**Background**

A supplier to machine builders needs a six-axis robot arm on a pedestal, carrying a compliant air-driven deburring spindle. The builders fit it into cells that deburr aluminium gearbox castings. They expect to bolt it down and plug it in, and some will swap the spindle for tools of their own. The maker casts, machines and assembles. It has no gear grinder and no furnace for large castings.

**Goals**

- Payload 12 kg, its centre up to 160 mm from the wrist's bend axis and 60 mm from the twist axis.
- Reach 1440 mm from the swing axis to the wrist centre.
- At least 200°/s on the first three axes and 400°/s on the wrist axes.
- Travel of at least ±150° in swing, ±180° in forearm roll and ±120° in wrist bend.
- The cutter follows edges up to 8 mm out of place either way, with a side force settable up to 20 N.
- From elbow to tool, supply lines run inside the arm's outline, with room for a builder's bundle 40 mm across.

**Constraints**

- 1000 a year, at a works cost near €14,000 without controller.
- At most 230 kg with pedestal and spindle.
- Floor frame: four M16 bolts on a 310 mm square. The arm's mounting face stands 330 mm above it.
- Without its pedestal, the arm fits frames with four M16 threads on a 260 mm square and two 16 mm dowels.
- Tool face: 62 h6 spigot, eight M4 on a 56 mm circle, one 4 mm pin.
- Supply: 200 V three-phase drives in a separate cabinet, one cable, and 6 bar air.
- Main axes IP54, against chips and coolant mist.
- When power fails, every axis holds its load. An overrun of the first three axes at full speed may spoil only parts that can be renewed on site.
- Two shifts a day, with four years between harness changes.

# The design

**What the shoulder has to hold**

The worst static case is the arm stretched level with 12 kg at the limit. I estimate 15 kg for the lower arm, 20 kg for the elbow with its drives, 10 kg for the upper arm and 3 kg for the wrist.

- Shoulder (J2): 9.81 × (15×0.3 + 20×0.68 + 10×1.08 + 3×1.28 + 12×1.44) ≈ 490 N m.
- Elbow (J3): 9.81 × (20×0.07 + 10×0.47 + 3×0.67 + 12×0.83) ≈ 180 N m.
- Bend (J5): 12×9.81×0.16 + 3×9.81×0.055 ≈ 20 N m.
- Roll (J4), with the wrist bent square and the payload √(0.16² + 0.06²) = 0.171 m off its axis: 12×9.81×0.171 + 3×9.81×0.055 + 10×9.81×0.025 for the upper arm's own offset ≈ 24 N m.
- Twist (J6): 12×9.81×0.06 ≈ 7 N m.

Reach follows from the links: 155 mm shoulder offset + 614 mm lower arm + √(200² + 640²) = 1439.5 mm, or 1440 mm rounded.

**Layouts weighed**

| Question | Taken | Rejected, and why |
|---|---|---|
| Weight on J2 | A 600 N m reducer | A balancing spring: 490 N m already fits the reducer |
| Cables past J1 | Rolling loops round a solid reducer, motor on the axis | A hollow reducer with the motor beside it: another gear stage and a larger unit, against the cost aim |
| Hollow J4 | Crown gear on a hollow shaft, motor crosswise | A hollow strain wave unit: the 50 mm hole would size it, not the 24 N m |
| Wrist motors | Inside the upper arm, a belt in each cheek | Motors behind the elbow: their concentric tubes would narrow the passage for the lines |
| Links beyond J2 | Aluminium castings | Iron is 2.7 times as dense. J2 has 110 N m to spare, which 16 kg more at the elbow uses up |

**Six drives against their loads**

| Axis | Needed, N m | Rated / peak, N m | Ratio | Speed, and motor speed |
|---|---|---|---|---|
| J1 | inertia only | 430 / 1100 | 100 | 260°/s, 4330 rpm |
| J2 | 490 | 600 / 1500 | 120 | 230°/s, 4600 rpm |
| J3 | 180 | 245 / 612 | 100 | 260°/s, 4330 rpm |
| J4 | 24 | 28 / 56 | 10 × 70/14 = 50 | 470°/s, 3920 rpm |
| J5 | 20 | 22 / 56 | 50 × 40/32 = 62.5 | 470°/s, 4900 rpm |
| J6 | 7 | 11 / 25 | 80/16 × 105/15 = 35 | 700°/s, 4080 rpm |

The motors may run at 5000 rpm. J5 also turns the J6 motor, by up to 390 rpm, which still fits. J1 and J2 share a reducer size, and J1 and J3 share a motor, which keeps purchasing cheap.

Every servo motor has a brake. At the axes they hold 19.6×120 = 2350 N m on J2, 1270 on J3, 32 on J4, 30 on J5 and 17 on J6.

The main reducers carry the arm on their own bearings. At J4 the level forearm and payload put about 100 N m on two bearings 197 mm apart, or 0.5 kN at the rear one, which is rated 11.4 kN. With the arm upright, J2's peak torque of 1500 N m also pushes sideways at the shoulder, with 1500 × 50 kg m / 52 kg m² ≈ 1.44 kN. At the arm's foot, 450 mm lower, that makes 1500 + 1440×0.45 ≈ 2150 N m, which pulls 2150/(2×0.26) = 4.1 kN on each of two M16 screws. The J1 reducer, 0.31 m below the shoulder, feels 1500 + 1440×0.31 ≈ 1950 N m of tilt, which its maker has yet to confirm.

**A roll gear that keeps its backlash when warm**

The axis of the crown gear's pinion lies 184 mm behind the front bearing's seat. In an aluminium housing, a steel shaft would let the mesh open by 184 × 11×10⁻⁶ × 40 K ≈ 0.08 mm. So the shaft is 7075 aluminium and grows with the housing. Steel sleeves and a steel hub carry its seals and bearings. A shim behind the gear sets the backlash.

**Gears without a gear grinder**

The crown gear and its pinion are bought as a ground and lapped pair, and the mitre gears as a lapped pair. We hob the J6 pinion and ring gear and leave 0.025 mm on each flank. A specialist grinds them after hardening. Pinions come in thickness classes and are chosen by the measured centres.

**A spindle that gives way**

The air motor tilts 3° either way on a spherical bearing. The burr's cutting length lies 174 to 204 mm below the pivot, so it moves 9 to 11 mm.

Eight 16 mm pistons on a 52 mm circle centre it. In the weakest direction they give 20.1 N × 62.8 mm / 204 mm = 6.2 N at the tip for each bar, or 25 N at 4 bar. A rotary union keeps J6 from twisting the hoses.

**Running past the end**

At J1 a dog on the turret meets a urethane bush on a 22 mm steel pin about 1° beyond the range. Peak torque puts 1100/0.168 = 6.5 kN on it, 33 mm above its seat: 6500×33/1045 ≈ 205 MPa, well inside the 750 MPa or so at which quenched and tempered 42CrMo4 yields. In an overrun at full speed the pin is meant to bend, and is then renewed. The arm then carries ½ × 69 × 4.5² ≈ 700 J, without the rotor's share. Whether the pin takes both before the dog slips past must be worked out, and the pin thickened if it doesn't.

J2 and J3 have urethane pads between cast dogs and lugs. I estimate that a J2 pad takes 380 J when squeezed to half. The stretched arm brings ½ × 52 × 4.0² ≈ 420 J at top speed, before the rotor's share. Such a crash therefore crushes the pad, which is then renewed. What the pad can't take goes into the cast dog and lug, so before release J2 and J3 need larger pads, sized with the rotors' share and with the motors still pushing at peak torque; this costs both joints some travel.

**Pieces, materials and processes**

| Pieces | Material | Process |
|---|---|---|
| Base, turret | Ductile iron | Sand cast, milled |
| Lower arm, elbow housing, upper arm, wrist body | A356 | Sand cast, T6 outside, then milled |
| Elbow cover, gear cover | A356 | Gravity die cast, machined |
| Cheek covers | A356 | Sand cast, rim faced |
| Pedestal | S235 plate and hollow section | Laser, saw, weld; top ground afterwards |
| Flat covers and plates | S235, 5052 aluminium | Laser cut |
| Roll shaft | 7075-T6 | Turned |
| Hub, rear sleeve, journal, tool flange | 42CrMo4 | Turned, seats ground |
| J6 pinion and ring gear | 16MnCr5 | Hobbed, case-hardened, ground |
| Flange housing, adapter, spindle housing and cap | 6061-T6 | Milled or turned |
| Loop guide | PP | Injection moulded |

At 1000 a year sand patterns pay and pressure-die tools for the large links do not. The castings have 1.2° draft on most walls, 2 to 3 mm stock on most milled faces, and windows or open ends that hold the cores. T6 comes before milling, so the cutters remove its distortion.

**Cables and hoses**

One socket on the base takes the controller cable. Two loops roll round J1 in a greased trough. The bundle then crosses J2 and J3 outside, in fabric sleeves. The wrist leads coil three turns round the J4 shaft. An 8 mm and a 4 mm hose enter behind the elbow and run through the bores to the spindle. Before release their curve behind the elbow needs a cover with room for a builder's bundle, which may take some of J3's travel. The model still lacks this cover, the larger pads at J2 and J3, the regulator for the spindle's side force and the tool spigot's h6 tolerance.

**Assembly and service**

1. Bolt the J1 reducer under the turret, clip the harness to turret and base, then join the two.
2. Add J2, the lower arm, the elbow and the upper arm, then the wrist with its motors and belts.
3. Plug in the wrist harness, grease, close the covers and fit the spindle.

Slotted motor plates tension the belts. The battery board has a spare socket, so a new pack goes on before the old one comes off.

**Check against the brief**

| Target | Verdict |
|---|---|
| 12 kg at 160 and 60 mm | Met by every drive; J5 is closest, 20 of 22 N m, or 21 with the reaction of J6's drive; the wrist's estimated share could still grow by a third |
| Reach 1440 mm | Met: 1439.5 mm, rounded |
| Speeds | Met: 230°/s or more, and 470°/s or more at the wrist |
| Travel | Met: ±170°, ±200°, ±150° |
| Edge following, 8 mm | Met: 9 mm at the worst point |
| Side force 20 N | Force met: 25 N at 4 bar. To set it, the 4 mm line needs a regulator, which isn't in the model yet |
| Lines inside; 40 mm bundle | Bundle met: 50 mm clear with the hoses, the union, its stay and the adapter removed. Lines missed at the elbow and to be tested at the fork: the hoses curve in the open behind the elbow, and may bow out of the fork at full wrist bend |
| 230 kg | Met: 203 kg, partly estimated |
| Frames, tool face, supply | Sizes met: M16 on 310 and 260 mm squares, face at 330 mm, 16 mm dowels; 62 mm spigot, eight M4 on 56 mm, 4 mm pin; 200 V motors, one socket. The spigot still needs its h6 tolerance in the model. The pedestal's two dowel holes are blind, 14.5 mm deep in a 19.5 mm plate, because through holes would reach 1 mm over the column's wall and interrupt its weld. The hose costs the air motor an estimated 0.7 of its 6 bar |
| IP54 | To be tested: V-ring at J1; glands, grommets and gaskets at the leads |
| Holding without power | Met by the brakes |
| Overrun | Not yet met at J2 and J3, to be worked out and tested at J1: from top speed J1's pin bends and J2's pads are crushed, and the castings at both J2 and J3 need inspection after a crash |
| Harness life | To be tested: the base's height bends the 18 mm bundle to a 64 mm radius, 3.5 diameters, where I would like four; if it fails, the base must grow by 17 mm or the bundle shrink to 16 mm |
| €14,000 | Not costed, and open until drives and castings are quoted; served by shared drives, sand patterns, the solid J1 reducer and a pedestal of stock section |

design.py (build123d, millimetres) builds the pieces and their assembly, and ends with product, the parts list, where each made piece names the folder of its shop programs. Its other words: bodies: what moves as one, the first standing still; joins: how the copies of a body hold; joints: a tree, each at 0 in the pose drawn; holds_by: the pair that keeps a setting, or hand, or load; stops: copies that meet at the end of a range; couples: gears, screws, belts and cables; followers: pushed along until they touch; order: each copy with the way it comes from, and how far; show: about six seconds of the product at work; stands: false if it is held, hung or bolted down; mounted: what a wall, door or bench holds; bends: pressed aside as the other moves; yearly: how many are made in a year; spec: the ratings, loads, sizes and flows of such a product; turn: leaves its place by turning; drives: what moves each axis; tools: tool points with their payload; harnesses: wires and cables with their ends, holds and runs, cut to length; tolerances: datums, sizes and fits that matter, by piece. Part 1 of 5:

FILE: design.py
"""Six-axis hollow-wrist arm, 12 kg and 1440 mm, on a pedestal, with a floating deburring spindle."""
import math
from collections import defaultdict
from functools import cache
from typing import NamedTuple

from build123d import *


# Each link is drawn with the lower arm upright and the upper arm level: x forward, y to the left, z up.
# Base and turret start on the mounting face, the lower arm at J2, the elbow at J3,
# the upper arm on J4 above J3, the wrist at J5, and the tool on the flange with z back along J6.
# An outline is a list of corners (u, v, radius); a circle is (u, v, diameter).
# A turned piece is a list of steps (diameter, from, to) outside, and another inside.

# ---- links, ranges and pose
SHOULDER_X, SHOULDER_Z = 155, 450
LOWER_ARM = 614
ELBOW_RISE = 200
UPPER_ARM = 640
FLANGE_X = 100
CLEAR_BORE = 50
POSE = {"J1": 0, "J2": -10, "J3": 31, "J4": 0, "J5": 69, "J6": -40}
RANGE = {"J1": (-170, 170), "J2": (-90, 155), "J3": (-155, 85), "J4": (-200, 200), "J5": (-150, 150), "J6": (-455, 455)}

# ---- shop sizes
DRAFT = 1.2
STOCK = 3  # on cast faces that are machined
LEAD_IN, FINE_LEAD = 0.5, 0.3
EDGE_BREAK = 0.4  # on cut edges that a hand meets; covers of sheet are tumbled instead
PILOT_PLAY = 0.02  # the middle of H7; seats over 100 take a finish pass on the mill and are not bored
SEAT_POSITION, LINK_POSITION, MESH_POSITION = 0.06, 0.1, 0.025  # zones for the axes of seats: in one housing, at the far end of an arm, and at the J6 gears
NIP = 0.4  # what clamps a bearing ring stops so far short of its own seat, so that the screws bear on the narrowest ring
PITCH = {3: 0.5, 4: 0.7, 5: 0.8, 6: 1, 8: 1.25, 10: 1.5, 12: 1.75, 16: 2}
CLEARANCE = {3: 3.4, 4: 4.5, 5: 5.5, 6: 6.6, 8: 9, 10: 11, 16: 18}
CAP_HEAD = {3: (5.5, 2.5), 4: (7, 3), 5: (8.5, 4), 6: (10, 5), 8: (13, 6), 10: (16, 8), 16: (24, 14)}  # ISO 4762: head, key
BUTTON_HEAD = {3: (5.7, 1.65, 2), 4: (7.6, 2.2, 2.5), 5: (9.5, 2.75, 3)}  # ISO 7380: head, height, key
BUTTON_FLANGE = {4: 9.4, 5: 11.8}  # ISO 7380-2
WASHER = {5: (10, 1), 8: (15, 1.6)}  # hardened, captive under the heads that bear on aluminium


def polar(radius, angle, centre=(0, 0)):
    return centre[0] + radius * math.cos(math.radians(angle)), centre[1] + radius * math.sin(math.radians(angle))


def bolt_circle(d, count, start=0, centre=(0, 0), skip=()):
    return [polar(d / 2, start + 360 * k / count, centre) for k in range(count) if k not in skip]


def four(du, dv, centre=(0, 0)):
    return [(centre[0] + a * du / 2, centre[1] + b * dv / 2) for a, b in ((-1, -1), (1, -1), (1, 1), (-1, 1))]


def oblong(du, dv, r, centre=(0, 0)):
    return [(u, v, r) for u, v in four(du, dv, centre)]


def beside(centre, angle, out, aside):
    """The point so far out along a ray, and so far anticlockwise of it."""
    return polar(aside, angle + 90, polar(out, angle, centre))


def sector(centre, rays, radii, back=0):
    """A piece of a ring whose flanks lie so far inside two rays."""
    (first, last), corners = rays, []
    for r, order in zip(radii, (1, -1)):
        half, reach = math.radians(last - first) / 2 - math.atan(back / r), math.hypot(r, back)
        corners += [(*beside(centre, first, r, back), 1.5), (*polar(reach / math.cos(half), (first + last) / 2, centre), 0.85 * r), (*beside(centre, last, r, -back), 1.5)][::order]
    return corners


def drafted(x0, x1, y0, y1, r, parting=0):
    """A rounded oblong whose two x sides lean in from the parting, which lies at that y."""
    a, b = (abs(y - parting) * math.tan(math.radians(DRAFT)) for y in (y0, y1))
    r0, r1 = r if isinstance(r, tuple) else (r, r)
    return [(x0 + a, y0, r0), (x1 - a, y0, r0), (x1, parting, 0), (x1 - b, y1, r1), (x0 + b, y1, r1), (x0, parting, 0)]


# ---- bought drives
# Motors and main reducers are built to the robot maker's order, with short bodies and shafts. Their sizes are estimates
class Servo(NamedTuple):
    frame: float
    length: float
    brake: float  # where the brake begins, from the flange face
    encoder: float
    flange: float
    corner: float
    pilot: float
    pilot_length: float
    screws: float  # bolt circle
    screw: int
    shaft: float
    shaft_length: float
    rotor: float


class Cycloid(NamedTuple):
    carrier: float
    case: float
    flange: float
    flange_from: float  # from the carrier's face
    flange_to: float
    case_to: float
    length: float
    case_screws: float
    case_screw: int
    carrier_screws: float
    carrier_screw: int
    carrier_count: int


SERVO_850 = Servo(130, 137, 72, 102, 12, 25, 110, 6, 145, 8, 22, 35, 68)
SERVO_1300 = SERVO_850._replace(length=175.5, brake=110, encoder=140)
SERVO_200 = Servo(54, 92, 50, 72, 6, 6, 36, 2.5, 60, 4, 8, 12, 30)
SERVO_150 = Servo(40, 108, 62, 88, 6, 4, 30, 2.5, 46, 4, 8, 15, 21)
BIG_RV = Cycloid(112, 150, 183, 10, 30, 50, 64, 166, 8, 80, 10, 12)
SMALL_RV = Cycloid(86, 110, 133, 22, 40, 48, 60, 122, 5, 62, 8, 9)
CASE_SCREW_COUNT = 16
CARRIER_RECESS = 4
MOTOR_SEAT = oblong(134, 134, 26)
MOTOR_SCREWS = bolt_circle(SERVO_850.screws, 4, 45)
MOTOR_Y = 11  # the flange faces of the J2 and J3 motors
GREASE_PLUG, GREASE_PITCH = 8, 1  # DIN 908 M8x1
INLET_PLUG = (10, 8)  # DIN 906 M10x1. The grease of J2 and J3 goes in on the motor's side, passes the reducer and leaves by the plugs in the lower arm

# ---- pedestal
PEDESTAL_HEIGHT = 330
PEDESTAL_PLATE, PEDESTAL_TOP_T = 15, 19.5  # the top is ground flat after welding
PEDESTAL_TOP = (350, 370)
PEDESTAL_FOOT = (370, 370)
COLUMN, COLUMN_WALL, COLUMN_CORNER = 250, 8, 16
ANCHORS, PEDESTAL_HOLE = four(310, 310), 120

# ---- base
FOOT, FOOT_TOP, FOOT_SEAT = 300, 22, 18
FOOT_BOLTS = four(260, 260)
FOOT_DOWELS = {16: [(132, -102), (102, 132)], 12: [(-100, 130)]}
DATUM, DATUM_WIDTH, DRAIN = 153, 60, 3
DRUM_R, DRUM_TOP, RING_R = 146, 165, 170
BASE_WALL, BASE_FLOOR, BASE_RECESS = 8, 18, 4
TOWER, TOWER_HOLLOW = [(65, 62, 30), (94, BASE_FLOOR, 10)], [(84, BASE_RECESS, 16), (54, 52, 30)]  # the cone that carries J1 out to the drum
FLOOR_HOLES, FLOOR_PLUG = bolt_circle(230, 3, 60), (24, 7)
BOX_BACK, BOX_FRONT, BOX_WIDTH, BOX_Z = -236, -168, 292, (5, 140)
BOX_WINDOW_Z = (18, 127)  # the frame's long bars are little thicker than the walls behind them
NECK_WIDTH = 210
J1_CARRIER_Z, J1_SCREW_SEAT = 105, 89
J1_SEAL, J1_SEAL_Z, DRUM_MOUTH = (282, 8), (161, 170), 135  # the V-ring's spigot and groove, its floor and its track
J1_DRAIN_ANGLE, J1_DRAIN_Z, BOSS_R, J1_OUTLET = 165, 96, 64.5, (-146, 96)  # used grease leaves under the reducer, by a tube to the left of the neck
BASE_EARTH, BASE_EARTH_X = (112, 36), -190
# Two rolling loops cross J1 from opposite sides: the arm's bundle, loose in a sleeve, and the leads of J1 and J2 in PTFE tape. They run in a greased plastic trough
LOOP_R, LOOPS = (112, 109), {"arm": (18, 150, 150), "motors": (12, 210, 228)}  # radii of the clips on base and turret; each bundle, and the angles of its clips
GUIDE_WALL, GUIDE_LANE, GUIDE_TOPS, GUIDE_SCREWS = 2.5, (99, 128), (132, 157), [polar(114, 165), polar(114, 195)]
PLATE_T, TAPPED_T = 3, 4  # covers, and plates that are tapped M4
PLATE_CENTRE = (0, sum(BOX_Z) / 2)
PLATE_SCREWS = [(y, z) for z in (15, 130) for y in (-135, -9, 135)]
MAIN_SOCKET, MAIN_SOCKET_SIZE = (78, 75), (66, 74)
MAIN_SOCKET_SCREWS = four(56, 64, MAIN_SOCKET)
BASE_AIR, BASE_USER, EARTH_STUD = [(4, 102), (-112, 113)], (0, 58), (110, 30)
BATTERY_COVER, BATTERY_COVER_SIZE, BATTERY_COVER_T = (-78, 62), (100, 80), 2
BATTERY_COVER_SCREWS = four(88, 66)
BOARD_SIZE, BOARD_T, BOARD_AT = (64, 32), 1.6, (0, 10)
BOARD_HOLES = four(56, 24)
BATTERY_SIZE = (54, 17, 17)

# ---- turret
SKIRT_R, SKIRT_Z, TRAY_Z, DECK_Z, TRAY_SEAT = 152, 168, 184, 252, 255
TURRET_WALL = 7
DECK = [(153, 0, 0), (150, 153, 145), (-72, 153, 150), (-226, 52, 40), (-228, 0, 0), (-226, -66, 60), (-152, -188, 40), (62, -188, 34), (151, -84, 130)]
TRAY_COVER = [(-218, 42, 14), (-218, -62, 52), (-147, -180, 32), (62, -180, 22), (62, -92, 10), (-92, -92, 16), (-92, 42, 14)]
TRAY_SCREWS = [(-209, 33), (-210, -50), (-178, -113), (-138, -171), (-60, -172), (-6, -172), (53, -101), (-30, -100), (-101, -70), (-101, 33)]
TRAY_RIM = 16
SLEEVE_EXIT, J1_LEAD_EXIT, J2_LEAD_EXIT, EYE_BOLT = (18, -141), (-184, 0), (-48, 108), (-112, 76)
LOOP_HOLE = (-114, -20, 48)
J1_MOTOR_Z, MOTOR_WELL = 215, 144
J1_HUB = 152  # its wall is cast as thick as the motor's seat, which it feeds
J1_INLET, J1_PLUG_SEAT = (0, 200), 151
TAB, TAB_WIDTH, TAB_Z = (120, 160), 32, (224, 248)  # one on each side takes the bracket of a user's cable
TURRET_PAD, TURRET_PAD_Y, TURRET_PAD_LEAN = (198, 346), -43, 75
J2_FACE_Y, J2_SCREW_SEAT = -40, -20
HEAD_R = 97
J2_INLET, J2_INLET_X = (-8, SHOULDER_Z), SHOULDER_X - HEAD_R
# z, x from, x to, y from, y to, corner on the right, corner on the left
UPRIGHT = [(196, 40, 147, -62, 70, 34, 44), (240, 40, 178, -92, 120, 46, 60), (285, 66, 206, -78, 127, 36, 54), (330, 74, 227, -41, 127, 16, 50),
           (400, 74, 248, -37, 118, 12, 44), (450, 76, 254, -37, 88, 12, 36), (495, 88, 242, -37, 48, 12, 22), (528, 118, 208, -37, 22, 12, 13)]

# ---- lower arm
ARM_PARTING, ARM_WALL, RAIL = -100, 7, 17
ARM_J2_Y, ARM_J3_Y = (-115, -66), (-130, -86)  # outer face and reducer face of each hub
ARM_J2_R, ARM_J3_R = 94, 75
ARM_COVER_Y = -185
# z, x from, x to, y from, y to, outer corner, inner corner. The back clears the J4 motor until J3's rear pad is squeezed to half
ARM = [(0, -88, 88, -111, -73, 5, 10), (60, -97, 68, -126, -76, 6, 12), (130, -109, 22, -150, -83, 6, 12), (200, -118, -9, -176, -87, 6, 11),
       (250, -122, -19, -188, -88, 6, 11), (320, -123, -24, -188, -88, 6, 11), (400, -114, -16, -188, -88, 6, 11), (465, -95, 2, -188, -88, 6, 11),
       (530, -82, 28, -160, -89, 6, 10), (575, -77, 57, -139, -90, 6, 9), (614, -70, 70, -126, -91, 5, 8)]
CHANNEL_FLOOR = [-116, -116, -123, -134, -136, -136, -136, -136, -134, -132, -131]
ARM_WINDOWS = [(-52, 160, 36), (-73, 350, 36), (-38, 508, 36)]  # the core's prints
ARM_COVER = [(-118, 232, 6), (-19, 232, 6), (-28, 350, 600), (0, 476, 6), (-89, 476, 6), (-123, 352, 420)]
ARM_COVER_SCREWS = [(-112.5, 256), (-29.5, 256), (-107.5, 385), (-27.5, 385), (-88.5, 456), (-10.5, 456)]
ARM_CLIP_Y = -135
ARM_CLIPS = [(-78, 262), (-62, 440)]  # the sleeve's middle at each clip
J2_BOLT_SEAT, J3_BOLT_SEAT = -104.5, -122
ARM_EARTH = (-53, 305)
ARM_BUTTRESSES = [(polar(118, 80), -74, (40, 62)), ((-16, 496), -54, (30, 50))]  # in front of the stop lugs: middle, face, size

# ---- elbow
J3_FACE_Y, J3_SCREW_SEAT = -50, -32
J3_INLET, J3_INLET_X = (-12, 0), -78
ELBOW_WALL = 7
BARREL_R, BARREL_X = 81, (100, 256)
ELBOW_NECK = [(-78, -78, 55), (40, -78, 70), (250, 132, 16), (250, 210, 16), (106, 210, 16), (106, 128, 24), (56, 78, 40), (-78, 78, 55)]
ELBOW_NECK_Y = 38
ELBOW_BOX = [(95, 133, 8), (145, 83, 8), (172, 110, 24), (251, 110, 56), (251, 270, 56), (92, 270, 18)]
ELBOW_BOX_ROOM = [(110, 131, 6), (145, 96, 8), (169, 120, 20), (241, 120, 46), (241, 260, 46), (110, 260, 10)]
ELBOW_COVER = [(101, 131, 5), (145, 87, 5), (171, 113, 26), (248, 113, 54), (248, 267, 54), (101, 267, 18)]
ELBOW_DOME = [(103, 120, 30), (241, 120, 48), (241, 260, 48), (103, 260, 28)]
ELBOW_OPENING = [(116, 188, 12), (180, 128, 30), (233, 128, 36), (233, 252, 40), (116, 252, 12)]
ELBOW_BOX_Y, ELBOW_COVER_Y = -135, -188
ELBOW_COVER_SCREWS = [(110, 257), (158, 259.5), (210, 256.5), (240.5, 212), (240, 160), (198, 120.5)]
ELBOW_CLIP = (151, 137)  # the sleeve's middle
ACCESSORY_PAD, ACCESSORY_Z = (140, 0), 282
NECK_PAD, NECK_PAD_Y = (134, 48), -49
ELBOW_USER, ELBOW_AIR, J4_LEAD_HOLE = (-108, 154), [(-112, 246), (-84, 246)], (-112, 200)
J3_LEAD_EXIT = (172, 103)
AIR_PAD, AIR_PAD_X = oblong(53, 25, 12.4, (-98, 246)), 97
# For the crane an M10 eye goes into the top of the elbow, which stands over the centre of mass with J2 at -21 and J3 at 20.
# The eye on the turret takes the leg that steadies it.
LIFTING_HOLE = (140, -44)

# ---- stops and zero marks
# Beyond each end of J1 the turret's dog meets a steel pin in a urethane bush. The pin holds the drive's peak torque unharmed.
# At J2 and J3 a cast dog meets a urethane pad squarely, and a cast lug backs the pad. Squeezed to half, the pads take 380 and 160 J.
OVERRUN = 1
STOP_PIN_AT, STOP_PIN_SEAT, STOP_PIN_SOCKET = (-168, 0), 141, (22, 40)
SWING_PAD, SWING_PAD_Z = (18, 28, 16), 166
STOP_PIN = [(STOP_PIN_SOCKET[0] + 0.04, STOP_PIN_SEAT - STOP_PIN_SOCKET[1], SWING_PAD_Z), (SWING_PAD[0], SWING_PAD_Z, SWING_PAD_Z + SWING_PAD[2])], []
SWING_DOG = (24, 176)  # width and reach
STOP_PAD, STOP_PAD_SCREWS = (29, 22), [(-8, 0), (8, 0)]
STOP_PAD_BEVEL = 7  # degrees, on two opposite edges of J2's pads, which so pass the turret's upright either way round
# The pads of J3 are chosen from a set, in steps of 0.5, to stand 0.5 off the dog at the ends of the range.
STOP_PADS = {"J2": (40, 2, 10), "J3": (27.5, 12, 20)}  # thickness, of which the steel back, and the length of the screws
DOG_BACK, LUG_BACK = {"J2": 30, "J3": 15}, 10  # dog and lug stand so far back from the ray where they meet
J2_DOG, J2_LUG_R, J2_STOP_Y = (227, 277.5), (99, 131), (-70, -46.5)  # flanks; radii; where dog and lug end
J3_DOG, J3_LUG_R, J3_STOP_Y = (3, 52), (89, 121), (-73.5, -50)
J2_LUG = (J2_DOG[1] + RANGE["J2"][1] + OVERRUN - 360, J2_DOG[0] + RANGE["J2"][0] - OVERRUN)
J3_LUG = (J3_DOG[1] - RANGE["J3"][0] + OVERRUN - 360, J3_DOG[0] - RANGE["J3"][1] - OVERRUN)
# At the zero of J1 to J4 a 6 mm pin passes through both links; at that of J5 and J6 two dimples stand side by side.
ZERO_PIN, DIMPLE = 6, 3
J1_ZERO, J2_ZERO, J3_ZERO, J4_ZERO = (160, 0), (0, 112), polar(97, -120), (0, -70)
J5_ZERO, J6_ZERO = (58.5, 76), (58.5, 46)

# ---- J4 drive, along the elbow's x
ROLL_MODULE, ROLL_PINION_TEETH, ROLL_CROWN_TEETH, ROLL_SHIFT, ROLL_BACKLASH = 1.5, 14, 70, 0.3, 0.02
ROLL_MOTOR_X, ROLL_PINION_Y, GEARBOX_FACE_Y = 66, (-61, -49), -86
GEARBOX_D, GEARBOX_FLANGE, GEARBOX_SHAFT = 42, 6, 10
GEARBOX_SEAT, PINION_ROOM = 28, 41.5  # depths; the gearbox's seat opens over its whole width into the crown gear's bore
CROWN_TIP = ROLL_MOTOR_X + ROLL_MODULE * (ROLL_PINION_TEETH / 2 - 1 + ROLL_SHIFT)
CROWN_ROOT = CROWN_TIP + 2.25 * ROLL_MODULE
ROLL_COLLAR, CROWN_SEAT, CROWN_SHIM = 75, 93, 1
CROWN = [(118, CROWN_TIP, 87), (ROLL_COLLAR, 87, CROWN_SEAT - CROWN_SHIM)], [(103, CROWN_TIP, 80), (60, 80, CROWN_SEAT - CROWN_SHIM)]
CROWN_SCREWS, CROWN_DOWEL = bolt_circle(67.5, 12, 15), (67.5 / 2, 0)  # the screws alone grip with 180 N m
CIRCLIP_X = 62.4  # keeps the rear bearing in its seat
ROLL_SCREWS, ROLL_DOWEL = bolt_circle(86, 8, 90, skip=(0,)), polar(43, -67.5)
ROLL_CABLE_HOLE = (0, 40.5, 14)
RING_PRESS = 0.02  # seats of pressed outer rings are N7; miniature bearings take half of it
ROLL_BEARING, ROLL_BEARING_X = (100, 116, 8), 250
# The shaft is aluminium, and grows with heat as the housing round it does: both 4.0 um a kelvin from the front bearing to the pinion, so the backlash stays.
# The front bearing sits on a steel hub, and the shaft's flange clamps it there. The upper arm is seated on the hub's whole face.
ROLL_FLANGE_X, HUB_BORE, HUB_SHOULDER = 240, 62, ROLL_BEARING_X + ROLL_BEARING[2]
REAR_SLEEVE = [(59.98, 45, CIRCLIP_X)], [(55, 45, CIRCLIP_X)]  # shrunk on: the rear seal's track and the rear bearing's seat
WEAR_SLEEVE = (ROLL_COLLAR, ROLL_COLLAR + 0.5, 12)  # the bulkhead seal's track
ROLL_SHAFT = ([(55.05, 45, CIRCLIP_X), (57, CIRCLIP_X, CIRCLIP_X + 2.15), (59.98, CIRCLIP_X + 2.15, CROWN_SEAT), (ROLL_COLLAR + 0.04, CROWN_SEAT, 106), (65, 106, ROLL_FLANGE_X),
               (107, ROLL_FLANGE_X, ROLL_BEARING_X), (HUB_BORE + 0.03, ROLL_BEARING_X, HUB_SHOULDER - 0.5)], [(CLEAR_BORE, 45, HUB_SHOULDER - 0.5)])
ROLL_REAR_BEARING, ROLL_REAR_BEARING_X, WARM_PRESS = (60, 78, 10), 52, 0.04  # P7: still tight in aluminium at 70 C
BULKHEAD = [(123.96, 94, 96), (2 * BARREL_R, 96, 100), (131.96, 100, 104), (122, 104, 109)], [(90, 94, 102), (ROLL_COLLAR + 3, 102, 109)]
BULKHEAD_CLIP, BULKHEAD_FACE = (0, 55.5), BULKHEAD[0][-1][2]  # its hole is blind, as grease lies behind it
RETAINER = [(160, BARREL_X[1] + NIP, 266)], [(116.06, BARREL_X[1] + NIP, 258), (110, 258, 261), (118, 261, 266)]
RETAINER_SCREWS = bolt_circle(140, 8, 22.5)
GEAR_COVER_FACE, GEAR_COVER_SEAT = 96, 88
GEAR_COVER_SCREWS = bolt_circle(148, 6, 30)
GEAR_COVER_PLUGS, GEAR_COVER_PLUG_X, GEAR_COVER_MOUNTS = bolt_circle(104, 2, 90), 48, bolt_circle(104, 2, 110)
GUARD, GUARD_X, GUARD_SCREWS = [(-33, -43, 24), (43, -43, 42.9), (43, 43, 42.9), (-33, 43, 24)], 43, bolt_circle(77, 6, skip=(3,))
GEAR_COVER_CLIP = (-52, 8)

# ---- upper arm
ROOT_X, ROOT_R = 268, 79
ARCH = [(272, -26, 14), (352, 5, 120), (486, 0, 260), (626, -59, 70), (702, -56, 54), (702, 45, 52), (390, 106, 400), (272, 85, 20)]
FORK_Y, CHEEK_FLOOR_Y, CHEEK_Y, COVER_Y = 67, 72, 85, 95
CROTCH_X = 462
UPPER_WALL = 6
MOTOR_ROOM = [(CROTCH_X - UPPER_WALL, 42, 58), (484, FORK_Y - 1, 3), (284, FORK_Y - 1, 5)]  # its left half, which follows the crotch into the cheek
CHEEK_SCREWS = [(282, 72), (283, -8), (368, 90.5), (462, 83), (560, 64), (692, -4), (588, -32), (440, 9), (372, 14)]
WRIST_MOTOR_Z, WRIST_WINDOW = 58, (50, 46)
PIVOT_BORE, PIVOT_FLANGE = 74, 92
PIVOT_SCREWS = bolt_circle(84, 12, 15)
MOTOR_PLATE, MOTOR_PLATE_SCREWS, BELT_TAKE_UP = (76, 42), four(62, 28), 3
ROOT_PILOT_X = 261
LINER = [(60, HUB_SHOULDER, ROOT_PILOT_X), (54.9, ROOT_PILOT_X, 336)], [(CLEAR_BORE, HUB_SHOULDER, 336)]
ROLL_HUB = [(ROLL_BEARING[0] + 0.01, ROLL_BEARING_X + NIP, HUB_SHOULDER), (105, HUB_SHOULDER, ROOT_X)], [(HUB_BORE, ROLL_BEARING_X + NIP, ROOT_X)]
BELT_PITCH, BELT_WIDTH, BELT_Y = 3, 9, 84  # HTD 3M
BEND_BELT, TWIST_BELT = (243, 32, 40), (207, 16, 80)  # teeth of the belt, the motor's pulley and the driven one
PULLEY_Y = (77.7, 87.7, 90.3)  # shoulder, end screw and outer face
PULLEY_ROOM = 1.7  # milled into the cheek covers over each pulley

# ---- wrist
WRIST_R, WRIST_X, WRIST_ARM_Y, WRIST_ARM_R = 64, (57, 80), (26, 62), 45
WRIST_EARS, EAR_R = four(100, 100), 8
HOUSING_X, HOUSING_PILOT = (76, 94), 122
FLANGE = [(60.03, 59.5, HOUSING_X[0] + NIP), (80.01, HOUSING_X[0] + NIP, 84), (86, 84, 87.5), (100, 87.5, 95), (62, 95, FLANGE_X)], [(CLEAR_BORE, 59.5, FLANGE_X)]
TOOL_SCREWS, TOOL_PIN = bolt_circle(56, 8, 22.5), (0, 28)
FLANGE_BEARING = (80, 96, 8)
TWIST_MODULE, TWIST_PINION_TEETH, TWIST_RING_TEETH, TWIST_SHIFT = 0.8, 15, 105, 0.3
TWIST_Y = TWIST_MODULE * (TWIST_PINION_TEETH + TWIST_RING_TEETH) / 2
# The flanks are ground after hardening, and bear 1100 MPa at J6's peak torque. The pinions are ground in classes of tooth thickness, 0.01 apart;
# one is chosen by the measured centres before anything is fitted, and leaves 0.02 to 0.03 of play.
TWIST_THINNING, FLANK_STOCK, TWIST_CASE = 0.012, 0.025, 0.2  # of each gear
TWIST_GEAR_X, GEAR_ROOM_X = (65.5, 74.5), 63
RING_GEAR_WIDTH = TWIST_GEAR_X[1] - TWIST_GEAR_X[0]
RING_GEAR_SCREWS = bolt_circle(70, 6)
TWIST_BEARINGS_X, PINION_BEARING, INPUT_BEARING = (24, 57), (10, 22, 6), (8, 19, 6)
# The outer rings of the pinion's bearings slide in their bore. A wave spring holds them against the keepers, the way that the mitre gear thrusts.
WAVE_SPRING, WAVE_SPRING_HEIGHT = (17, 21.7, 0.3), 1.6  # bore, outside and strip; as fitted
KEEPER_SCREWS = [(TWIST_Y, 14.5), (TWIST_Y, -14.5)]
MITRE_TEETH, MITRE_FRONT, MITRE_BACK, MITRE_PIN, PIN_D = 20, 7.6, 16.7, 13.8, 2.5
MITRE_SHIM, MITRE_BACKLASH = 0.3, 0.02  # a shim behind the input gear sets the backlash
MITRE_ROOM = 40
INPUT_BEARINGS_Y, SEAL_TRACK = (29, 65), (8, 12, 10)  # one on each side of the input mitre gear; the inner one floats in its cap
BEARING_CAP = [(MITRE_ROOM + 0.06, 26.5, 35.5)], []
TWIST_PLUG, TWIST_VENT, TWIST_VENT_Z = (44, 0), (68.5, -34), 66  # grease inlet and outlet
JOURNAL_RIM = (58, 62, 66)  # it carries a V-ring VA-60, whose lip runs on the pivot cap
JOURNAL = [(39.98, 60, 62), JOURNAL_RIM, (33, 66, 70), (30.01, 70, 80)], [(23, 60, 65), (19 - RING_PRESS / 2, 65, 71), (17, 71, 74), (19 - RING_PRESS / 2, 74, 80)]
JOURNAL_SCREWS = bolt_circle(50, 6, 30)
PIVOT_CAP = [(73.97, 69.5, 72), (PIVOT_FLANGE, 72, 75), (52, 75, 79)], [(42 - RING_PRESS, 69.5, 77.5), (38, 77.5, 79)]
BEND_OUTPUT, BEND_OUTPUT_Y, BEND_SCREW_SEAT = 50, -38, -31
BEND_SCREWS = bolt_circle(28, 6)
SHAFT_FLAT = 3.2  # from the axis of an 8 shaft

# ---- tool
SPINDLE_X = 132
ADAPTER_Z, ADAPTER_R = (-9, 3), (48, 54)
SPINDLE_SCREWS = bolt_circle(94, 6, 30)
# The pivot lies in the plane where the pistons meet the disc, so that the disc lifts them without sliding
FLOAT_Z, FLOAT_ANGLE, FLOAT_BALL = -14, 3, 7  # half the width of the pivot's ball
SPINDLE_HOUSING = ([(79.95, -68, 3), (106, 3, 9)],
                   [(68, -68, FLOAT_Z - FLOAT_BALL), (27, FLOAT_Z - FLOAT_BALL, FLOAT_Z - 5), (30 - RING_PRESS, FLOAT_Z - 5, FLOAT_Z + 5), (32, FLOAT_Z + 5, 3), (72, 3, 9)])
SPINDLE_CAP = [(31.96, -5, -3), (28.8, -3, -0.3), (31.96, -0.3, 4), (71.96, 4, 5.2), (68.8, 5.2, 7.9), (71.96, 7.9, 9), (106, 9, 14), (82, 14, 29)], [(26, -5, 4), (21, 4, 29)]
BOOT_Z, BOOT_RING_T, BOOT_SCREWS = SPINDLE_HOUSING[0][0][1], 2, bolt_circle(74, 6)
# A ring of small pistons presses on the disc, each along its own axis
PISTONS, PISTON_BORE, PISTON_FLOOR, PISTON_STROKE = bolt_circle(52, 8, 22.5), 16, -9, 3
PISTON = [(4, FLOAT_Z, PISTON_FLOOR), (15.94, PISTON_FLOOR, -6.5), (13.5, -6.5, -4.5), (15.94, -4.5, 1)], []
FLOAT_PORT = (0, -32)
DOG_Z, DOG_SEAT, DOG_NOTCH = -17, 39.5, (6, 8)  # a screw in a notch of the disc (width, depth) takes the motor's torque
# The union's flange lies in a pilot of the adapter, and its tapped ports look through a window
UNION_NOSE, UNION_Z, UNION_PORTS, UNION_SCREWS = (20, 36), (-10, 53), [(7, 0), (-10, 0)], [(-10, 51), (10, 51)]
UNION_FLANGE, UNION_FLANGE_SCREWS, UNION_TURN = (46, -1, 7.5), [(0, -17), (0, 17)], 50
AIR_ELBOWS = [(10, 7, 17, 15, 23), (5, 4, 10, 11, 16)]  # thread and its length, hexagon, and the height and reach of the mouth
AIR_MOTOR, AIR_MOTOR_Z, COLLET_Z, BURR_TIP = 46, (-106, -28), -138, -218
EXHAUST_PORTS, EXHAUST_PORT = bolt_circle(32, 6), (4, 24)  # in the motor's nose, outside the boot: bore and depth
STEM_WASHER = (17, 24, 1.5)  # DIN 988
DISC_FLOOR = FLOAT_Z - FLOAT_BALL - STEM_WASHER[2]
FLOAT_DISC = [(62, AIR_MOTOR_Z[1], FLOAT_Z)], [(17.03, AIR_MOTOR_Z[1], DISC_FLOOR), (46, DISC_FLOOR, FLOAT_Z)]

# ---- harness
ARM_BUNDLE, SLEEVE, WRIST_LEAD, HOSES = 16.5, 36, 9, 12
LEAD_HOLES, GLAND = {"J1": 24, "J2": 40, "J3": 30}, 32  # the motors' plugs pass these holes; grommets and gland are slit
SPOUT_SEAL = (-32, 12)  # from the elbow's clip, and its thickness
AIR_LINES = (8, 4)  # for the spindle's motor, which loses about 0.7 bar on the way at 6 litres a second, and for its float
CLIP_WALL, CLIP_TAB, CLAMP_BUSH, EARTH_WASHER = 2, 2.4, 16, 0.6


# ======================================================================== sketches and bodies
WAYS = {"+X": Vector(1, 0, 0), "-X": Vector(-1, 0, 0), "+Y": Vector(0, 1, 0), "-Y": Vector(0, -1, 0), "+Z": Vector(0, 0, 1), "-Z": Vector(0, 0, -1)}
ON_FLOOR = (Align.CENTER, Align.CENTER, Align.MIN)


def across(axis, level):
    """The plane square to an axis. Its (u, v) are (y, z) across X, (x, z) across Y and (x, y) across Z."""
    return {"X": Plane.YZ.offset(level), "Y": Plane.XZ.offset(-level), "Z": Plane.XY.offset(level)}[axis[-1]]


def seat(way, level, at=(0, 0), turn=0):
    """A place on such a plane, with z along way and x along u."""
    plane = across(way, level)
    return Location(Plane(plane.from_local_coords(at[:2]), plane.x_dir, WAYS[way])) * Rot(0, 0, turn)


def bends(corners):
    """Each corner with its radius, the ways to its neighbours, half its angle, and 1 if it points outward."""
    points = [Vector(c[0], c[1]) for c in corners]
    sense = sum(a.cross(b).Z for a, b in zip(points, points[1:] + points[:1]))
    for k, p in enumerate(points):
        a, b = (points[k - 1] - p).normalized(), (points[(k + 1) % len(points)] - p).normalized()
        yield p, (*corners[k], 0)[2], a, b, math.radians(a.get_angle(b)) / 2, 1 if b.cross(a).Z * sense > 0 else -1


def inset(corners, by, least=1):
    """The outline that lies so far inside another."""
    moved = [(p + (a + b).normalized() * (out * by / math.sin(half)), r and max(r - out * by, least)) for p, r, a, b, half, out in bends(corners)]
    return [(p.X, p.Y, r) for p, r in moved]


def sketch(shape, plane=Plane.XY):
    """The face of a circle or an outline."""
    if isinstance(shape, tuple):
        return plane * Face(Wire.make_circle(shape[2] / 2, Plane((shape[0], shape[1], 0))))
    arcs = [(p + a * (r / math.tan(half)), p + (a + b).normalized() * (r / math.sin(half) - r), p + b * (r / math.tan(half))) if r else (p,)
            for p, r, a, b, half, _ in bends(shape)]
    edges = []
    for arc, following in zip(arcs, arcs[1:] + arcs[:1]):
        if len(arc) == 3:
            edges.append(Edge.make_three_point_arc(*arc))
        if (following[0] - arc[-1]).length > 1e-6:
            edges.append(Edge.make_line(arc[-1], following[0]))
    return plane * Face(Wire(edges))


def shifted(corners, by):
    return [(c[0] + by[0], c[1] + by[1], *c[2:]) for c in corners]


def prism(shape, axis, start, end):
    return Solid.extrude(sketch(shape, across(axis, start)), WAYS["+" + axis[-1]] * (end - start))


def slab(corners, axis, start, end, edge=0, draft=DRAFT):
    """An outline drawn from start to end with draft, its far edge rounded."""
    far = across(axis, end)
    with BuildPart() as body:
        extrude(sketch(corners, across(axis, start)), amount=abs(end - start), dir=far.origin - across(axis, start).origin)
        sides = [face for face in body.faces() if abs(face.normal_at().dot(far.z_dir)) < 0.5]
        add(body.solid().draft(sides, Plane(across(axis, start).origin, z_dir=far.origin - across(axis, start).origin), draft), mode=Mode.REPLACE)
        if edge:
            fillet([e for e in body.edges() if abs(far.to_local_coords(e.center()).Z) < 1e-4], edge)
    return body.solid()


def spun(corners, axis="Z", at=(0, 0)):
    """An outline of (radius, height, corner) turned about an axis."""
    place = seat("+" + axis, 0, at)
    return Solid.revolve(place * sketch(corners, Plane.XZ), 360, Axis(place.position, WAYS["+" + axis]))


def roof(z0, z1):
    """The room between two heights, narrowing by the draft to each side of y = 0."""
    fall = 200 * math.tan(math.radians(DRAFT))
    return prism([(0, z0), (200, z0 + fall), (200, z1 - fall), (0, z1), (-200, z1 - fall), (-200, z0 + fall)], "X", -400, 400)


def evened(rows, count):
    """Rows at even steps, on curves through the given ones that never overshoot."""
    rates = [[(v - u) / (b[0] - a[0]) for u, v in zip(a, b)] for a, b in zip(rows, rows[1:])]
    slopes = [rates[0], *([2 * p * q / (p + q) if p * q > 0 else 0 for p, q in zip(a, b)] for a, b in zip(rates, rates[1:])), rates[-1]]
    for i in range(count):
        z = rows[0][0] + (rows[-1][0] - rows[0][0]) * i / (count - 1)
        k = max(j for j in range(len(rows) - 1) if rows[j][0] <= z)
        h = rows[k + 1][0] - rows[k][0]
        t = (z - rows[k][0]) / h
        yield [(1 + 2 * t) * (1 - t) ** 2 * a + t * (1 - t) ** 2 * h * p + t * t * (3 - 2 * t) * b + t * t * (t - 1) * h * q
               for a, b, p, q in zip(rows[k], rows[k + 1], slopes[k], slopes[k + 1])]


def sections(rows, parting=None, count=16):
    """The sections of a link that flows along z; with a parting they have draft."""
    return [sketch(drafted(x0, x1, y0, y1, (r0, r1), parting) if parting is not None else [(x0 - 2, y0, r0), (x1 + 2, y0, r0), (x1, y1, r1), (x0, y1, r1)], across("Z", z))
            for z, x0, x1, y0, y1, r0, r1 in evened(rows, count)]


def turned_outline(outside, inside=(), lead=LEAD_IN):
    """The half section of a turned piece, with a lead-in on every outer corner."""
    points = [(d / 2, z) for d, *ends in outside for z in ends]
    points += [(d / 2, z) for d, *ends in inside for z in ends][::-1] or [(0, outside[-1][2]), (0, outside[0][1])]
    broken = []
    for k, (p, _, a, b, _, out) in enumerate(bends(points)):
        c = min(lead, *(0.25 * math.dist(points[k], points[j % len(points)]) for j in (k - 1, k + 1)))
        broken += [p + a * c, p + b * c] if out > 0 and p.X else [p]
    return [(round(p.X, 4), round(p.Y, 4)) for p in broken]


def half_section(outside, inside=(), lead=LEAD_IN):
    return sketch(turned_outline(outside, inside, lead), Plane.XZ)


def tooth_angle(r, module, teeth, shift=0, backlash=0):
    """Half the angle that a 20 degree involute tooth fills at a radius, in radians."""
    alpha = math.radians(20)
    at_r = math.acos(min(module * teeth / 2 * math.cos(alpha) / r, 1))
    return (math.pi / 2 + 2 * shift * math.tan(alpha) - backlash / module) / teeth + math.tan(alpha) - alpha - math.tan(at_r) + at_r


def spur_outline(module, teeth, shift, backlash, plane):
    """An involute wheel with a tooth on its x axis."""
    root, tip = module * (teeth / 2 + shift - 1.25), module * (teeth / 2 + shift + 1)
    low = max(root, module * teeth / 2 * math.cos(math.radians(20)))
    flank = [(r, math.degrees(tooth_angle(r, module, teeth, shift, backlash))) for r in (low, (low + tip) / 2, tip)]
    edges = []
    for k in range(teeth):
        mid, following = 360 * k / teeth, 360 * (k + 1) / teeth - flank[0][1]
        up, down = [polar(r, mid - a) for r, a in flank], [polar(r, mid + a) for r, a in flank[::-1]]
        gap = [down[-1], *([polar(root, mid + flank[0][1]), polar(root, following)] if low > root else []), polar(low, following)]
        edges += [Edge.make_three_point_arc(*up), Edge.make_line(up[-1], down[0]), Edge.make_three_point_arc(*down), *map(Edge.make_line, gap, gap[1:])]
    return plane * Face(Wire(edges))


# ======================================================================== machined features
# Each lies on the plane at "level" and is cut from the side "way".
class Facing(NamedTuple):
    """A flat: all that stands above it within the shape is cut away. "walled" if the casting rises beside it."""
    way: str
    level: float
    shape: object
    stock: float = 2 * STOCK
    walled: bool = False

    def tools(self):
        return [prism(self.shape, self.way, self.level, self.level + int(self.way[0] + "1") * self.stock)]


class Pocket(NamedTuple):
    way: str
    level: float
    shape: list
    depth: float

    def tools(self):
        return [prism(self.shape, self.way, self.level, self.level - int(self.way[0] + "1") * self.depth)]


class Bore(NamedTuple):
    """A round seat. "cored" is the diameter that is open before; a "fit" is H7 and has a lead-in."""
    way: str
    level: float
    at: tuple
    d: float
    depth: float
    cored: float = 0
    fit: bool = False

    def tools(self):
        r = self.d / 2
        mouth = [(r, -LEAD_IN), (r + LEAD_IN, 0)] if self.fit else [(r, 0)]
        return [seat(self.way, self.level, self.at, 17) * spun([(0, 0), (0, -self.depth), (r, -self.depth), *mouth])]


class Spigot(NamedTuple):
    """A round boss, left standing when the ring out to "clear" is cut away."""
    way: str
    level: float
    at: tuple
    d: float
    depth: float
    clear: float

    def tools(self):
        r, out = self.d / 2, self.clear / 2
        return [seat(self.way, self.level, self.at, 17) * spun([(r - LEAD_IN, 0), (r, -LEAD_IN), (r, -self.depth), (out, -self.depth), (out, 0)])]


class Groove(NamedTuple):
    """The track of one end mill round a shape, which is left standing on the floor at level."""
    way: str
    level: float
    shape: object
    width: float
    stock: float

    def tools(self):
        wide = (*self.shape[:2], self.shape[2] + 2 * self.width) if isinstance(self.shape, tuple) else inset(self.shape, -self.width)
        ring, island = (Facing(self.way, self.level, shape, self.stock).tools()[0] for shape in (wide, self.shape))
        return [ring - island]


class Holes(NamedTuple):
    """Drilled holes. "thread" is (size, pitch, depth); "spot" is (diameter, height) of a counterbore or spot face above them.
    Slanted holes have a "frame" of their own."""
    way: str
    level: float
    points: list
    d: float
    depth: float
    thread: tuple = None
    spot: tuple = None
    reamed: bool = False
    frame: Location = Location()

    def tools(self):
        r = self.d / 2
        side = [(0, -self.depth - r * math.tan(math.radians(20))), (r, -self.depth)]
        if self.thread:
            side += [(r, -self.thread[2]), (self.thread[0] / 2, -self.thread[2])]
        side += [(side[-1][0], 0)]
        side += [(self.spot[0] / 2, 0), (self.spot[0] / 2, self.spot[1]), (0, self.spot[1])] if self.spot else [(0, 0)]
        hole = spun(side)
        return [self.frame * seat(self.way, self.level, point, 17) * hole for point in self.points]


class Mouths(NamedTuple):
    """The broken edges of round holes, where they open in a face at this level."""
    way: str
    level: float
    points: list
    d: float

    def tools(self):
        r = self.d / 2 + EDGE_BREAK
        cone = spun([(0, -2 * EDGE_BREAK), (r - 2 * EDGE_BREAK, -2 * EDGE_BREAK), (r + 1.5, 1.5), (0, 1.5)])
        return [seat(self.way, self.level, point, 17) * cone for point in self.points]


def tapped(way, level, points, size, depth, spot=None, pitch=None):
    pitch = pitch or PITCH[size]
    return Holes(way, level, points, round(size - pitch + 0.01, 1), depth + 4 * pitch, (size, pitch, depth), spot)


def grease_ports(way, level, points, depth, spot):
    return tapped(way, level, points, GREASE_PLUG, depth, (14, spot), GREASE_PITCH)


def grease_inlet(level, at, depth):
    return tapped("-X", level, [at], INLET_PLUG[0], INLET_PLUG[1] + 3, pitch=GREASE_PITCH)._replace(depth=depth)


def machine(features):
    """Cuts the features from the piece that is being built."""
    for drilled in (False, True):
        if tools := [tool for feature in features if isinstance(feature, Holes) == drilled for tool in feature.tools()]:
            add(tools, mode=Mode.SUBTRACT, clean=False)


def rims(part, way, level):
    """The outer edges of the flats at a level from which the metal falls away, each with that fall in degrees, and 1 if the flat lies to its left."""
    up, height, faces = WAYS[way], int(way[0] + "1") * level, part.faces()
    meeting = defaultdict(list)
    for face in faces:
        for edge in face.edges():
            meeting[edge].append(face)
    for face in faces.filter_by(GeomType.PLANE):
        if face.normal_at().dot(up) > 1 - 1e-6 and abs(face.center().dot(up) - height) < 1e-3:
            for edge in face.outer_wire().edges():
                right, flank = (edge % 0.5).cross(up), next(other for other in meeting[edge] if other != face).normal_at(edge @ 0.5)
                hand = -1 if face.is_inside(edge @ 0.5 + right * 0.02) else 1
                if hand * flank.dot(right) > 0:
                    yield edge, flank.get_angle(up), hand


def break_edges(piece, flats):
    """Chamfers the square edges round these flats, each (way, level), of the piece that is being built."""
    chamfer(list(dict.fromkeys(edge for way, level in flats for edge, fall, _ in rims(piece.part, way, level) if fall > 60)), EDGE_BREAK)


def cable_pad(at, angle=0):
    """The outline of a pad for a user's cable clamp, and its two holes."""
    return [(*beside(at, angle, u, v), r) for u, v, r in oblong(34, 19, 6)], [polar(u, angle, at) for u in (-8, 8)]


def clip_reach(d):
    """From the middle of a P-clip's loop to its screw."""
    return d / 2 + (8 if d > 15 else 6.5)


# ======================================================================== castings
# The four aluminium links go to a heat treater for T6 before they are milled.
O = (0, 0)


@cache
def base_skin():
    half, box = FOOT / 2, BOX_WIDTH / 2
    with BuildPart() as skin:
        add(prism(drafted(-half - 1, half + 1, -half, half, 16), "Z", -9, 30) & roof(-5.5, FOOT_TOP))
        add(spun([(0, 1), (DRUM_R + 6, 1), (DRUM_R + 2, 23), (DRUM_R, 27, 6), (DRUM_R, 132, 8), (RING_R, 142, 9), (RING_R, DRUM_TOP - 2, 11), (147, DRUM_TOP - 1),
                  (145, DRUM_TOP + STOCK), (130, DRUM_TOP + STOCK + 1), (0, DRUM_TOP + STOCK + 1)])
            & prism(drafted(-200, 200, -200, 200, 0), "Z", 30, 200).fuse(prism(drafted(-half, half, -half + 1, half - 1, 0), "Z", 2, 31)))
        add(prism(drafted(BOX_BACK - STOCK - 2, BOX_FRONT, -box, box, 6), "Z", 0, 150) & roof(BOX_Z[0] - 1, BOX_Z[1] + 1))  # connector box
        neck = oblong(90, 130.5, 12, (-140, 73.75))
        add(slab(neck, "Y", 0, NECK_WIDTH / 2, 8).fuse(slab(neck, "Y", 0, -NECK_WIDTH / 2, 8)))
        for pad in (drafted(140, DATUM + 2, -DATUM_WIDTH / 2, DATUM_WIDTH / 2, 0), [(-31, -140), (-30, -DATUM - 2), (30, -DATUM - 2), (31, -140)]):
            add(prism(pad, "Z", -9, 30) & roof(-5.5, FOOT_TOP))  # reference pads
        add(prism(drafted(STOP_PIN_AT[0] - 25, -150, -24, 24, 8), "Z", 120, 150) & roof(130, STOP_PIN_SEAT + STOCK))  # seat of the stop pin
    return skin.part


@cache
def base_cores():
    inner, boss = DRUM_R - BASE_WALL, J1_CARRIER_Z + CARRIER_RECESS + STOCK
    with BuildPart() as room:
        add(spun([(0, boss), (64, boss, 3), *TOWER, (inner, BASE_FLOOR, 6), (inner, 136), (DRUM_MOUTH, 146), (DRUM_MOUTH, 190), (0, 225)]))
        add(prism(oblong(NECK_WIDTH - 2 * BASE_WALL, 110, 10, (0, BASE_FLOOR + 55)), "X", -180, -100))
        add(prism(oblong(BOX_WIDTH - 2 * BASE_WALL, 114, 8, PLATE_CENTRE), "X", BOX_BACK + 14, BOX_FRONT - 11))
        add(prism(drafted(BOX_BACK - 45, BOX_BACK + 20, -128, 128, 0), "Z", 0, 150) & roof(*BOX_WINDOW_Z))
        add([prism((*at, 12), "X", BOX_BACK - 10, BOX_BACK + 14) & base_skin() for at in PLATE_SCREWS[1::3]], mode=Mode.SUBTRACT)  # bosses for the middle screws
        add(prism(oblong(40, 40, 8, (BASE_EARTH[0] + 11, BASE_EARTH[1] - 11)), "X", BASE_EARTH_X, BOX_FRONT - 10), mode=Mode.SUBTRACT)  # earth boss
        add(spun([(0, STOP_PIN[0][0][1] - 6), (21, STOP_PIN[0][0][1] - 6, 6), (27, 135), (0, 135)], "Z", STOP_PIN_AT), mode=Mode.SUBTRACT)  # round the stop pin
    underside = spun([(0, -70), (136, -35), (136, BASE_RECESS, 3), *TOWER_HOLLOW, (53, J1_SCREW_SEAT - 2, 3), (0, J1_SCREW_SEAT - 2)])
    return [room.part, underside]


BASE_CLIPS, TURRET_CLIPS = ([polar(LOOP_R[k] + clip_reach(d), angles[k]) for d, *angles in LOOPS.values()] for k in (0, 1))
J1_CARRIER_SCREWS = bolt_circle(BIG_RV.carrier_screws, BIG_RV.carrier_count)
DRUM_LIP = Facing("+Z", DRUM_TOP, (*O, J1_SEAL[0] + J1_SEAL[1]), STOCK + 1.5)
J1_DRAIN = Rot(0, 0, J1_DRAIN_ANGLE) * seat("+X", BOSS_R, (0, J1_DRAIN_Z))

BASE_FEATURES = [
    Facing("-Z", 0, oblong(320, 320, 0)),
    Pocket("-Z", 0, oblong(24, 90, 11, (DATUM + 12, 0)), FOOT_TOP + 1),
    Pocket("-Z", 0, oblong(90, 24, 11, (0, -DATUM - 12)), FOOT_TOP + 1),
    *[Pocket("-Z", 0, oblong(DATUM_WIDTH + 4, 50, 11, (0, y)), DRAIN) for y in (-143, 143)],  # drains
    Facing("-Z", J1_SCREW_SEAT, (0, 0, 100), STOCK, True),
    Holes("-Z", J1_SCREW_SEAT, J1_CARRIER_SCREWS, CLEARANCE[10], 24),
    Holes("-Z", 0, FOOT_BOLTS, CLEARANCE[16], FOOT_TOP),
    *[Holes("-Z", 0, points, d, FOOT_TOP, reamed=True) for d, points in FOOT_DOWELS.items()],
    Holes("-Z", BASE_RECESS, FLOOR_HOLES, FLOOR_PLUG[0], BASE_FLOOR - BASE_RECESS + 1),
    tapped("-Z", BASE_RECESS, BASE_CLIPS + GUIDE_SCREWS, 5, BASE_FLOOR - BASE_RECESS + 2),
    DRUM_LIP,
    Groove("+Z", J1_SEAL_Z[0], (*O, J1_SEAL[0]), J1_SEAL[1], 8),
    Facing("+Z", J1_CARRIER_Z + CARRIER_RECESS, (0, 0, 136), STOCK + 1, True),
    Bore("+Z", J1_CARRIER_Z + CARRIER_RECESS, O, BIG_RV.carrier + PILOT_PLAY, CARRIER_RECESS, fit=True),
    Facing("+Z", STOP_PIN_SEAT, oblong(48, 100, 11, (STOP_PIN_AT[0] - 8, 0)), DRUM_TOP - STOP_PIN_SEAT, True),
    Bore("+Z", STOP_PIN_SEAT, STOP_PIN_AT, *STOP_PIN_SOCKET, fit=True),
    Holes("+Z", STOP_PIN[0][0][1], [STOP_PIN_AT], 8, 7),
    Holes("+Z", J1_CARRIER_Z, [O], 10, J1_CARRIER_Z - J1_DRAIN_Z + 2),
    Holes("+Z", DRUM_TOP, [J1_ZERO], ZERO_PIN, 31, reamed=True),
    Holes("+Z", FOOT_SEAT, FOOT_BOLTS, CLEARANCE[16], 1, spot=(27, 4)),
    Facing("-X", BOX_BACK, oblong(300, 146, 0, PLATE_CENTRE)),
]
BASE_JIG_HOLES = [
    tapped("-X", BOX_BACK, PLATE_SCREWS, 5, 11),
    tapped("-X", BASE_EARTH_X, [BASE_EARTH], 5, 13),
    tapped("+Y", NECK_WIDTH / 2, [J1_OUTLET], 16, BASE_WALL + 3, pitch=1),
    tapped("+Z", 0, [O], 10, 9, pitch=1)._replace(depth=11, frame=J1_DRAIN),
    Holes("+Z", -10, [O], 6, BOSS_R - 12, frame=J1_DRAIN),
]
BASE_RIMS = [("-X", BOX_BACK), ("+X", DATUM), ("-Y", -DATUM)]
DOWEL_MOUTHS = [Mouths("+Z", FOOT_TOP - abs(y) * math.tan(math.radians(DRAFT)), [(x, y)], d) for d, points in FOOT_DOWELS.items() for x, y in points]


def make_base():
    with BuildPart() as base:
        add(base_skin())
        add(base_cores(), mode=Mode.SUBTRACT)
        machine(BASE_FEATURES + BASE_JIG_HOLES + DOWEL_MOUTHS)
        break_edges(base, BASE_RIMS)
    return base.part


J2 = (SHOULDER_X, SHOULDER_Z)
J1_CASE_Z = J1_CARRIER_Z + BIG_RV.flange_to


@cache
def turret_skin():
    face = MOTOR_Y + STOCK
    with BuildPart() as deck:
        extrude(sketch(DECK, across("Z", TRAY_Z - 5)), amount=DECK_Z - TRAY_Z + 5, dir=(0, 0, 1))
        fillet(deck.edges().group_by(Axis.Z)[-1], 7)
        add(roof(TRAY_Z, 300), mode=Mode.INTERSECT)
        add(prism(TRAY_COVER, "Z", DECK_Z - 5, TRAY_SEAT + STOCK))
        add(prism((*EYE_BOLT, 30), "Z", DECK_Z - 5, TRAY_SEAT + STOCK))
        add(spun([(0, J1_CASE_Z - STOCK), (93, J1_CASE_Z - STOCK), (94, SKIRT_Z, 10), (SKIRT_R, SKIRT_Z), (SKIRT_R, TRAY_Z + 20), (0, TRAY_Z + 20)]))
        for side in (-0.5, 0.5):  # dog
            add(slab([(143, SKIRT_Z - 0.5, 0), (SWING_DOG[1], SKIRT_Z - 0.5, 3), (SWING_DOG[1] - 1, 191, 4), (153, 192, 4), (143, 204, 0)], "Y", 0, side * SWING_DOG[0]))
        half = TAB_WIDTH / 2
        add(prism([(TAB[0] - half - 2, 70, 0), (TAB[0] + half + 2, 70, 0), (TAB[0] + half, TAB[1] + half, half - 0.5), (TAB[0] - half, TAB[1] + half, half - 0.5)], "Z", 200, 260) & roof(*TAB_Z))
        add(prism([(50, -70, 0), (50, -TAB[1] - half, 0), (TAB[0] + half, -TAB[1] - half, half - 0.5), (TAB[0] + half + 2, -70, 0)], "Z", 200, 260) & roof(*TAB_Z))  # ledge
    with BuildPart() as skin:
        loft(sections(UPRIGHT, 0))
        add(spun([(0, J2_FACE_Y - STOCK), (HEAD_R - 1, J2_FACE_Y - STOCK, 5), (HEAD_R, 0), (HEAD_R - 0.5, face + 4, 8), (0, face + 4)], "Y", J2))
        (rear, front), r, out, back = J2_DOG, HEAD_R - 4, J2_LUG_R[1] + 3, DOG_BACK["J2"]
        add(slab([(*beside(J2, rear, r - 8, back), 3), (*beside(J2, rear, out, back), 4), (78, 320, 20), (78, 288, 6),
                  (*beside(J2, front, 164, -back), 6), (*beside(J2, front, r - 8, -back), 3)], "Y", 0, J2_STOP_Y[0], 1) - prism((*J2, 2 * HEAD_R + 2), "Y", -80, -30))  # dog
        add(slab(cable_pad(TURRET_PAD, TURRET_PAD_LEAN)[0], "Y", -25, TURRET_PAD_Y, 1))
        add([slab(oblong(28, 44, 6, (SHOULDER_X, SHOULDER_Z + J2_ZERO[1] - 12)), "Y", 0, y, 2) for y in (J2_FACE_Y - 1, 8)])  # zero lug
        add(slab([(-20, 375, 0), (230, 375, 32), (230, 600, 0), (-20, 600, 0)], "Y", 140, face), mode=Mode.SUBTRACT)  # the hood's hollow
        add(deck.part)
    return skin.part


@cache
def turret_cores():
    w, floor = TURRET_WALL, SKIRT_Z + 9
    with BuildPart() as room:
        extrude(sketch(inset(DECK, w), across("Z", TRAY_Z + 11)), amount=DECK_Z - TRAY_Z - 11 - w, dir=(0, 0, 1))
        fillet(room.edges().group_by(Axis.Z)[-1] + room.edges().group_by(Axis.Z)[0], 4)
        add(prism((0, 0, 2 * (SKIRT_R - w - 1)), "Z", floor, TRAY_Z + 16))
        loft(sections([(z, x0 + w + 3, x1 - w - 4, y0 + w + 3, y1 - w, r0 - 4, r1 - w) for z, x0, x1, y0, y1, r0, r1 in evened(UPRIGHT, 28) if 228 < z < 370], count=9))
        add(prism((*O, J1_HUB), "Z", SKIRT_Z, DECK_Z), mode=Mode.SUBTRACT)
        add(prism(oblong(MOTOR_WELL + 2 * w, MOTOR_WELL + 2 * w, 34), "Z", J1_MOTOR_Z - 20, 400), mode=Mode.SUBTRACT)
        add(prism(oblong(20, 16, 7, J1_INLET), "Y", 60, 160), mode=Mode.SUBTRACT)  # rib for the grease way
        for at, d, depth in [(EYE_BOLT, 24, 31), *((point, 10, 17) for point in TRAY_SCREWS)]:
            add(prism((*at, d), "Z", TRAY_SEAT - depth, DECK_Z), mode=Mode.SUBTRACT)
        add(prism(inset(TRAY_COVER, TRAY_RIM, 8), "Z", 225, TRAY_SEAT + 10))
        add(prism(LOOP_HOLE, "Z", SKIRT_Z - 11, floor + 5))
    with BuildPart() as well:
        add(prism(oblong(MOTOR_WELL, MOTOR_WELL, 28), "Z", J1_MOTOR_Z + STOCK, 318))
        add(spun([(0, 120), (72, 120), (72, 154), (59, 154), (59, 174, 3), (51, 182), (51, 225), (0, 225)]))
    return [room.part, well.part, spun([(0, J2_SCREW_SEAT + STOCK), (46, J2_SCREW_SEAT + STOCK, 4), (48, 40), (0, 40)], "Y", J2)]


J2_CARRIER_SCREWS = bolt_circle(BIG_RV.carrier_screws, BIG_RV.carrier_count, centre=J2)
J1_CASE_SCREWS = bolt_circle(BIG_RV.case_screws, CASE_SCREW_COUNT)
J1_MOTOR_SEAT = [Facing("+Z", J1_MOTOR_Z, oblong(MOTOR_WELL - 2, MOTOR_WELL - 2, 40), STOCK + 1, True),
                 Bore("+Z", J1_MOTOR_Z, O, SERVO_850.pilot, 1, fit=True), tapped("+Z", J1_MOTOR_Z, MOTOR_SCREWS, 8, 15)]
TRAY_FACE = Facing("+Z", TRAY_SEAT, inset(TRAY_COVER, -2), STOCK + 1)
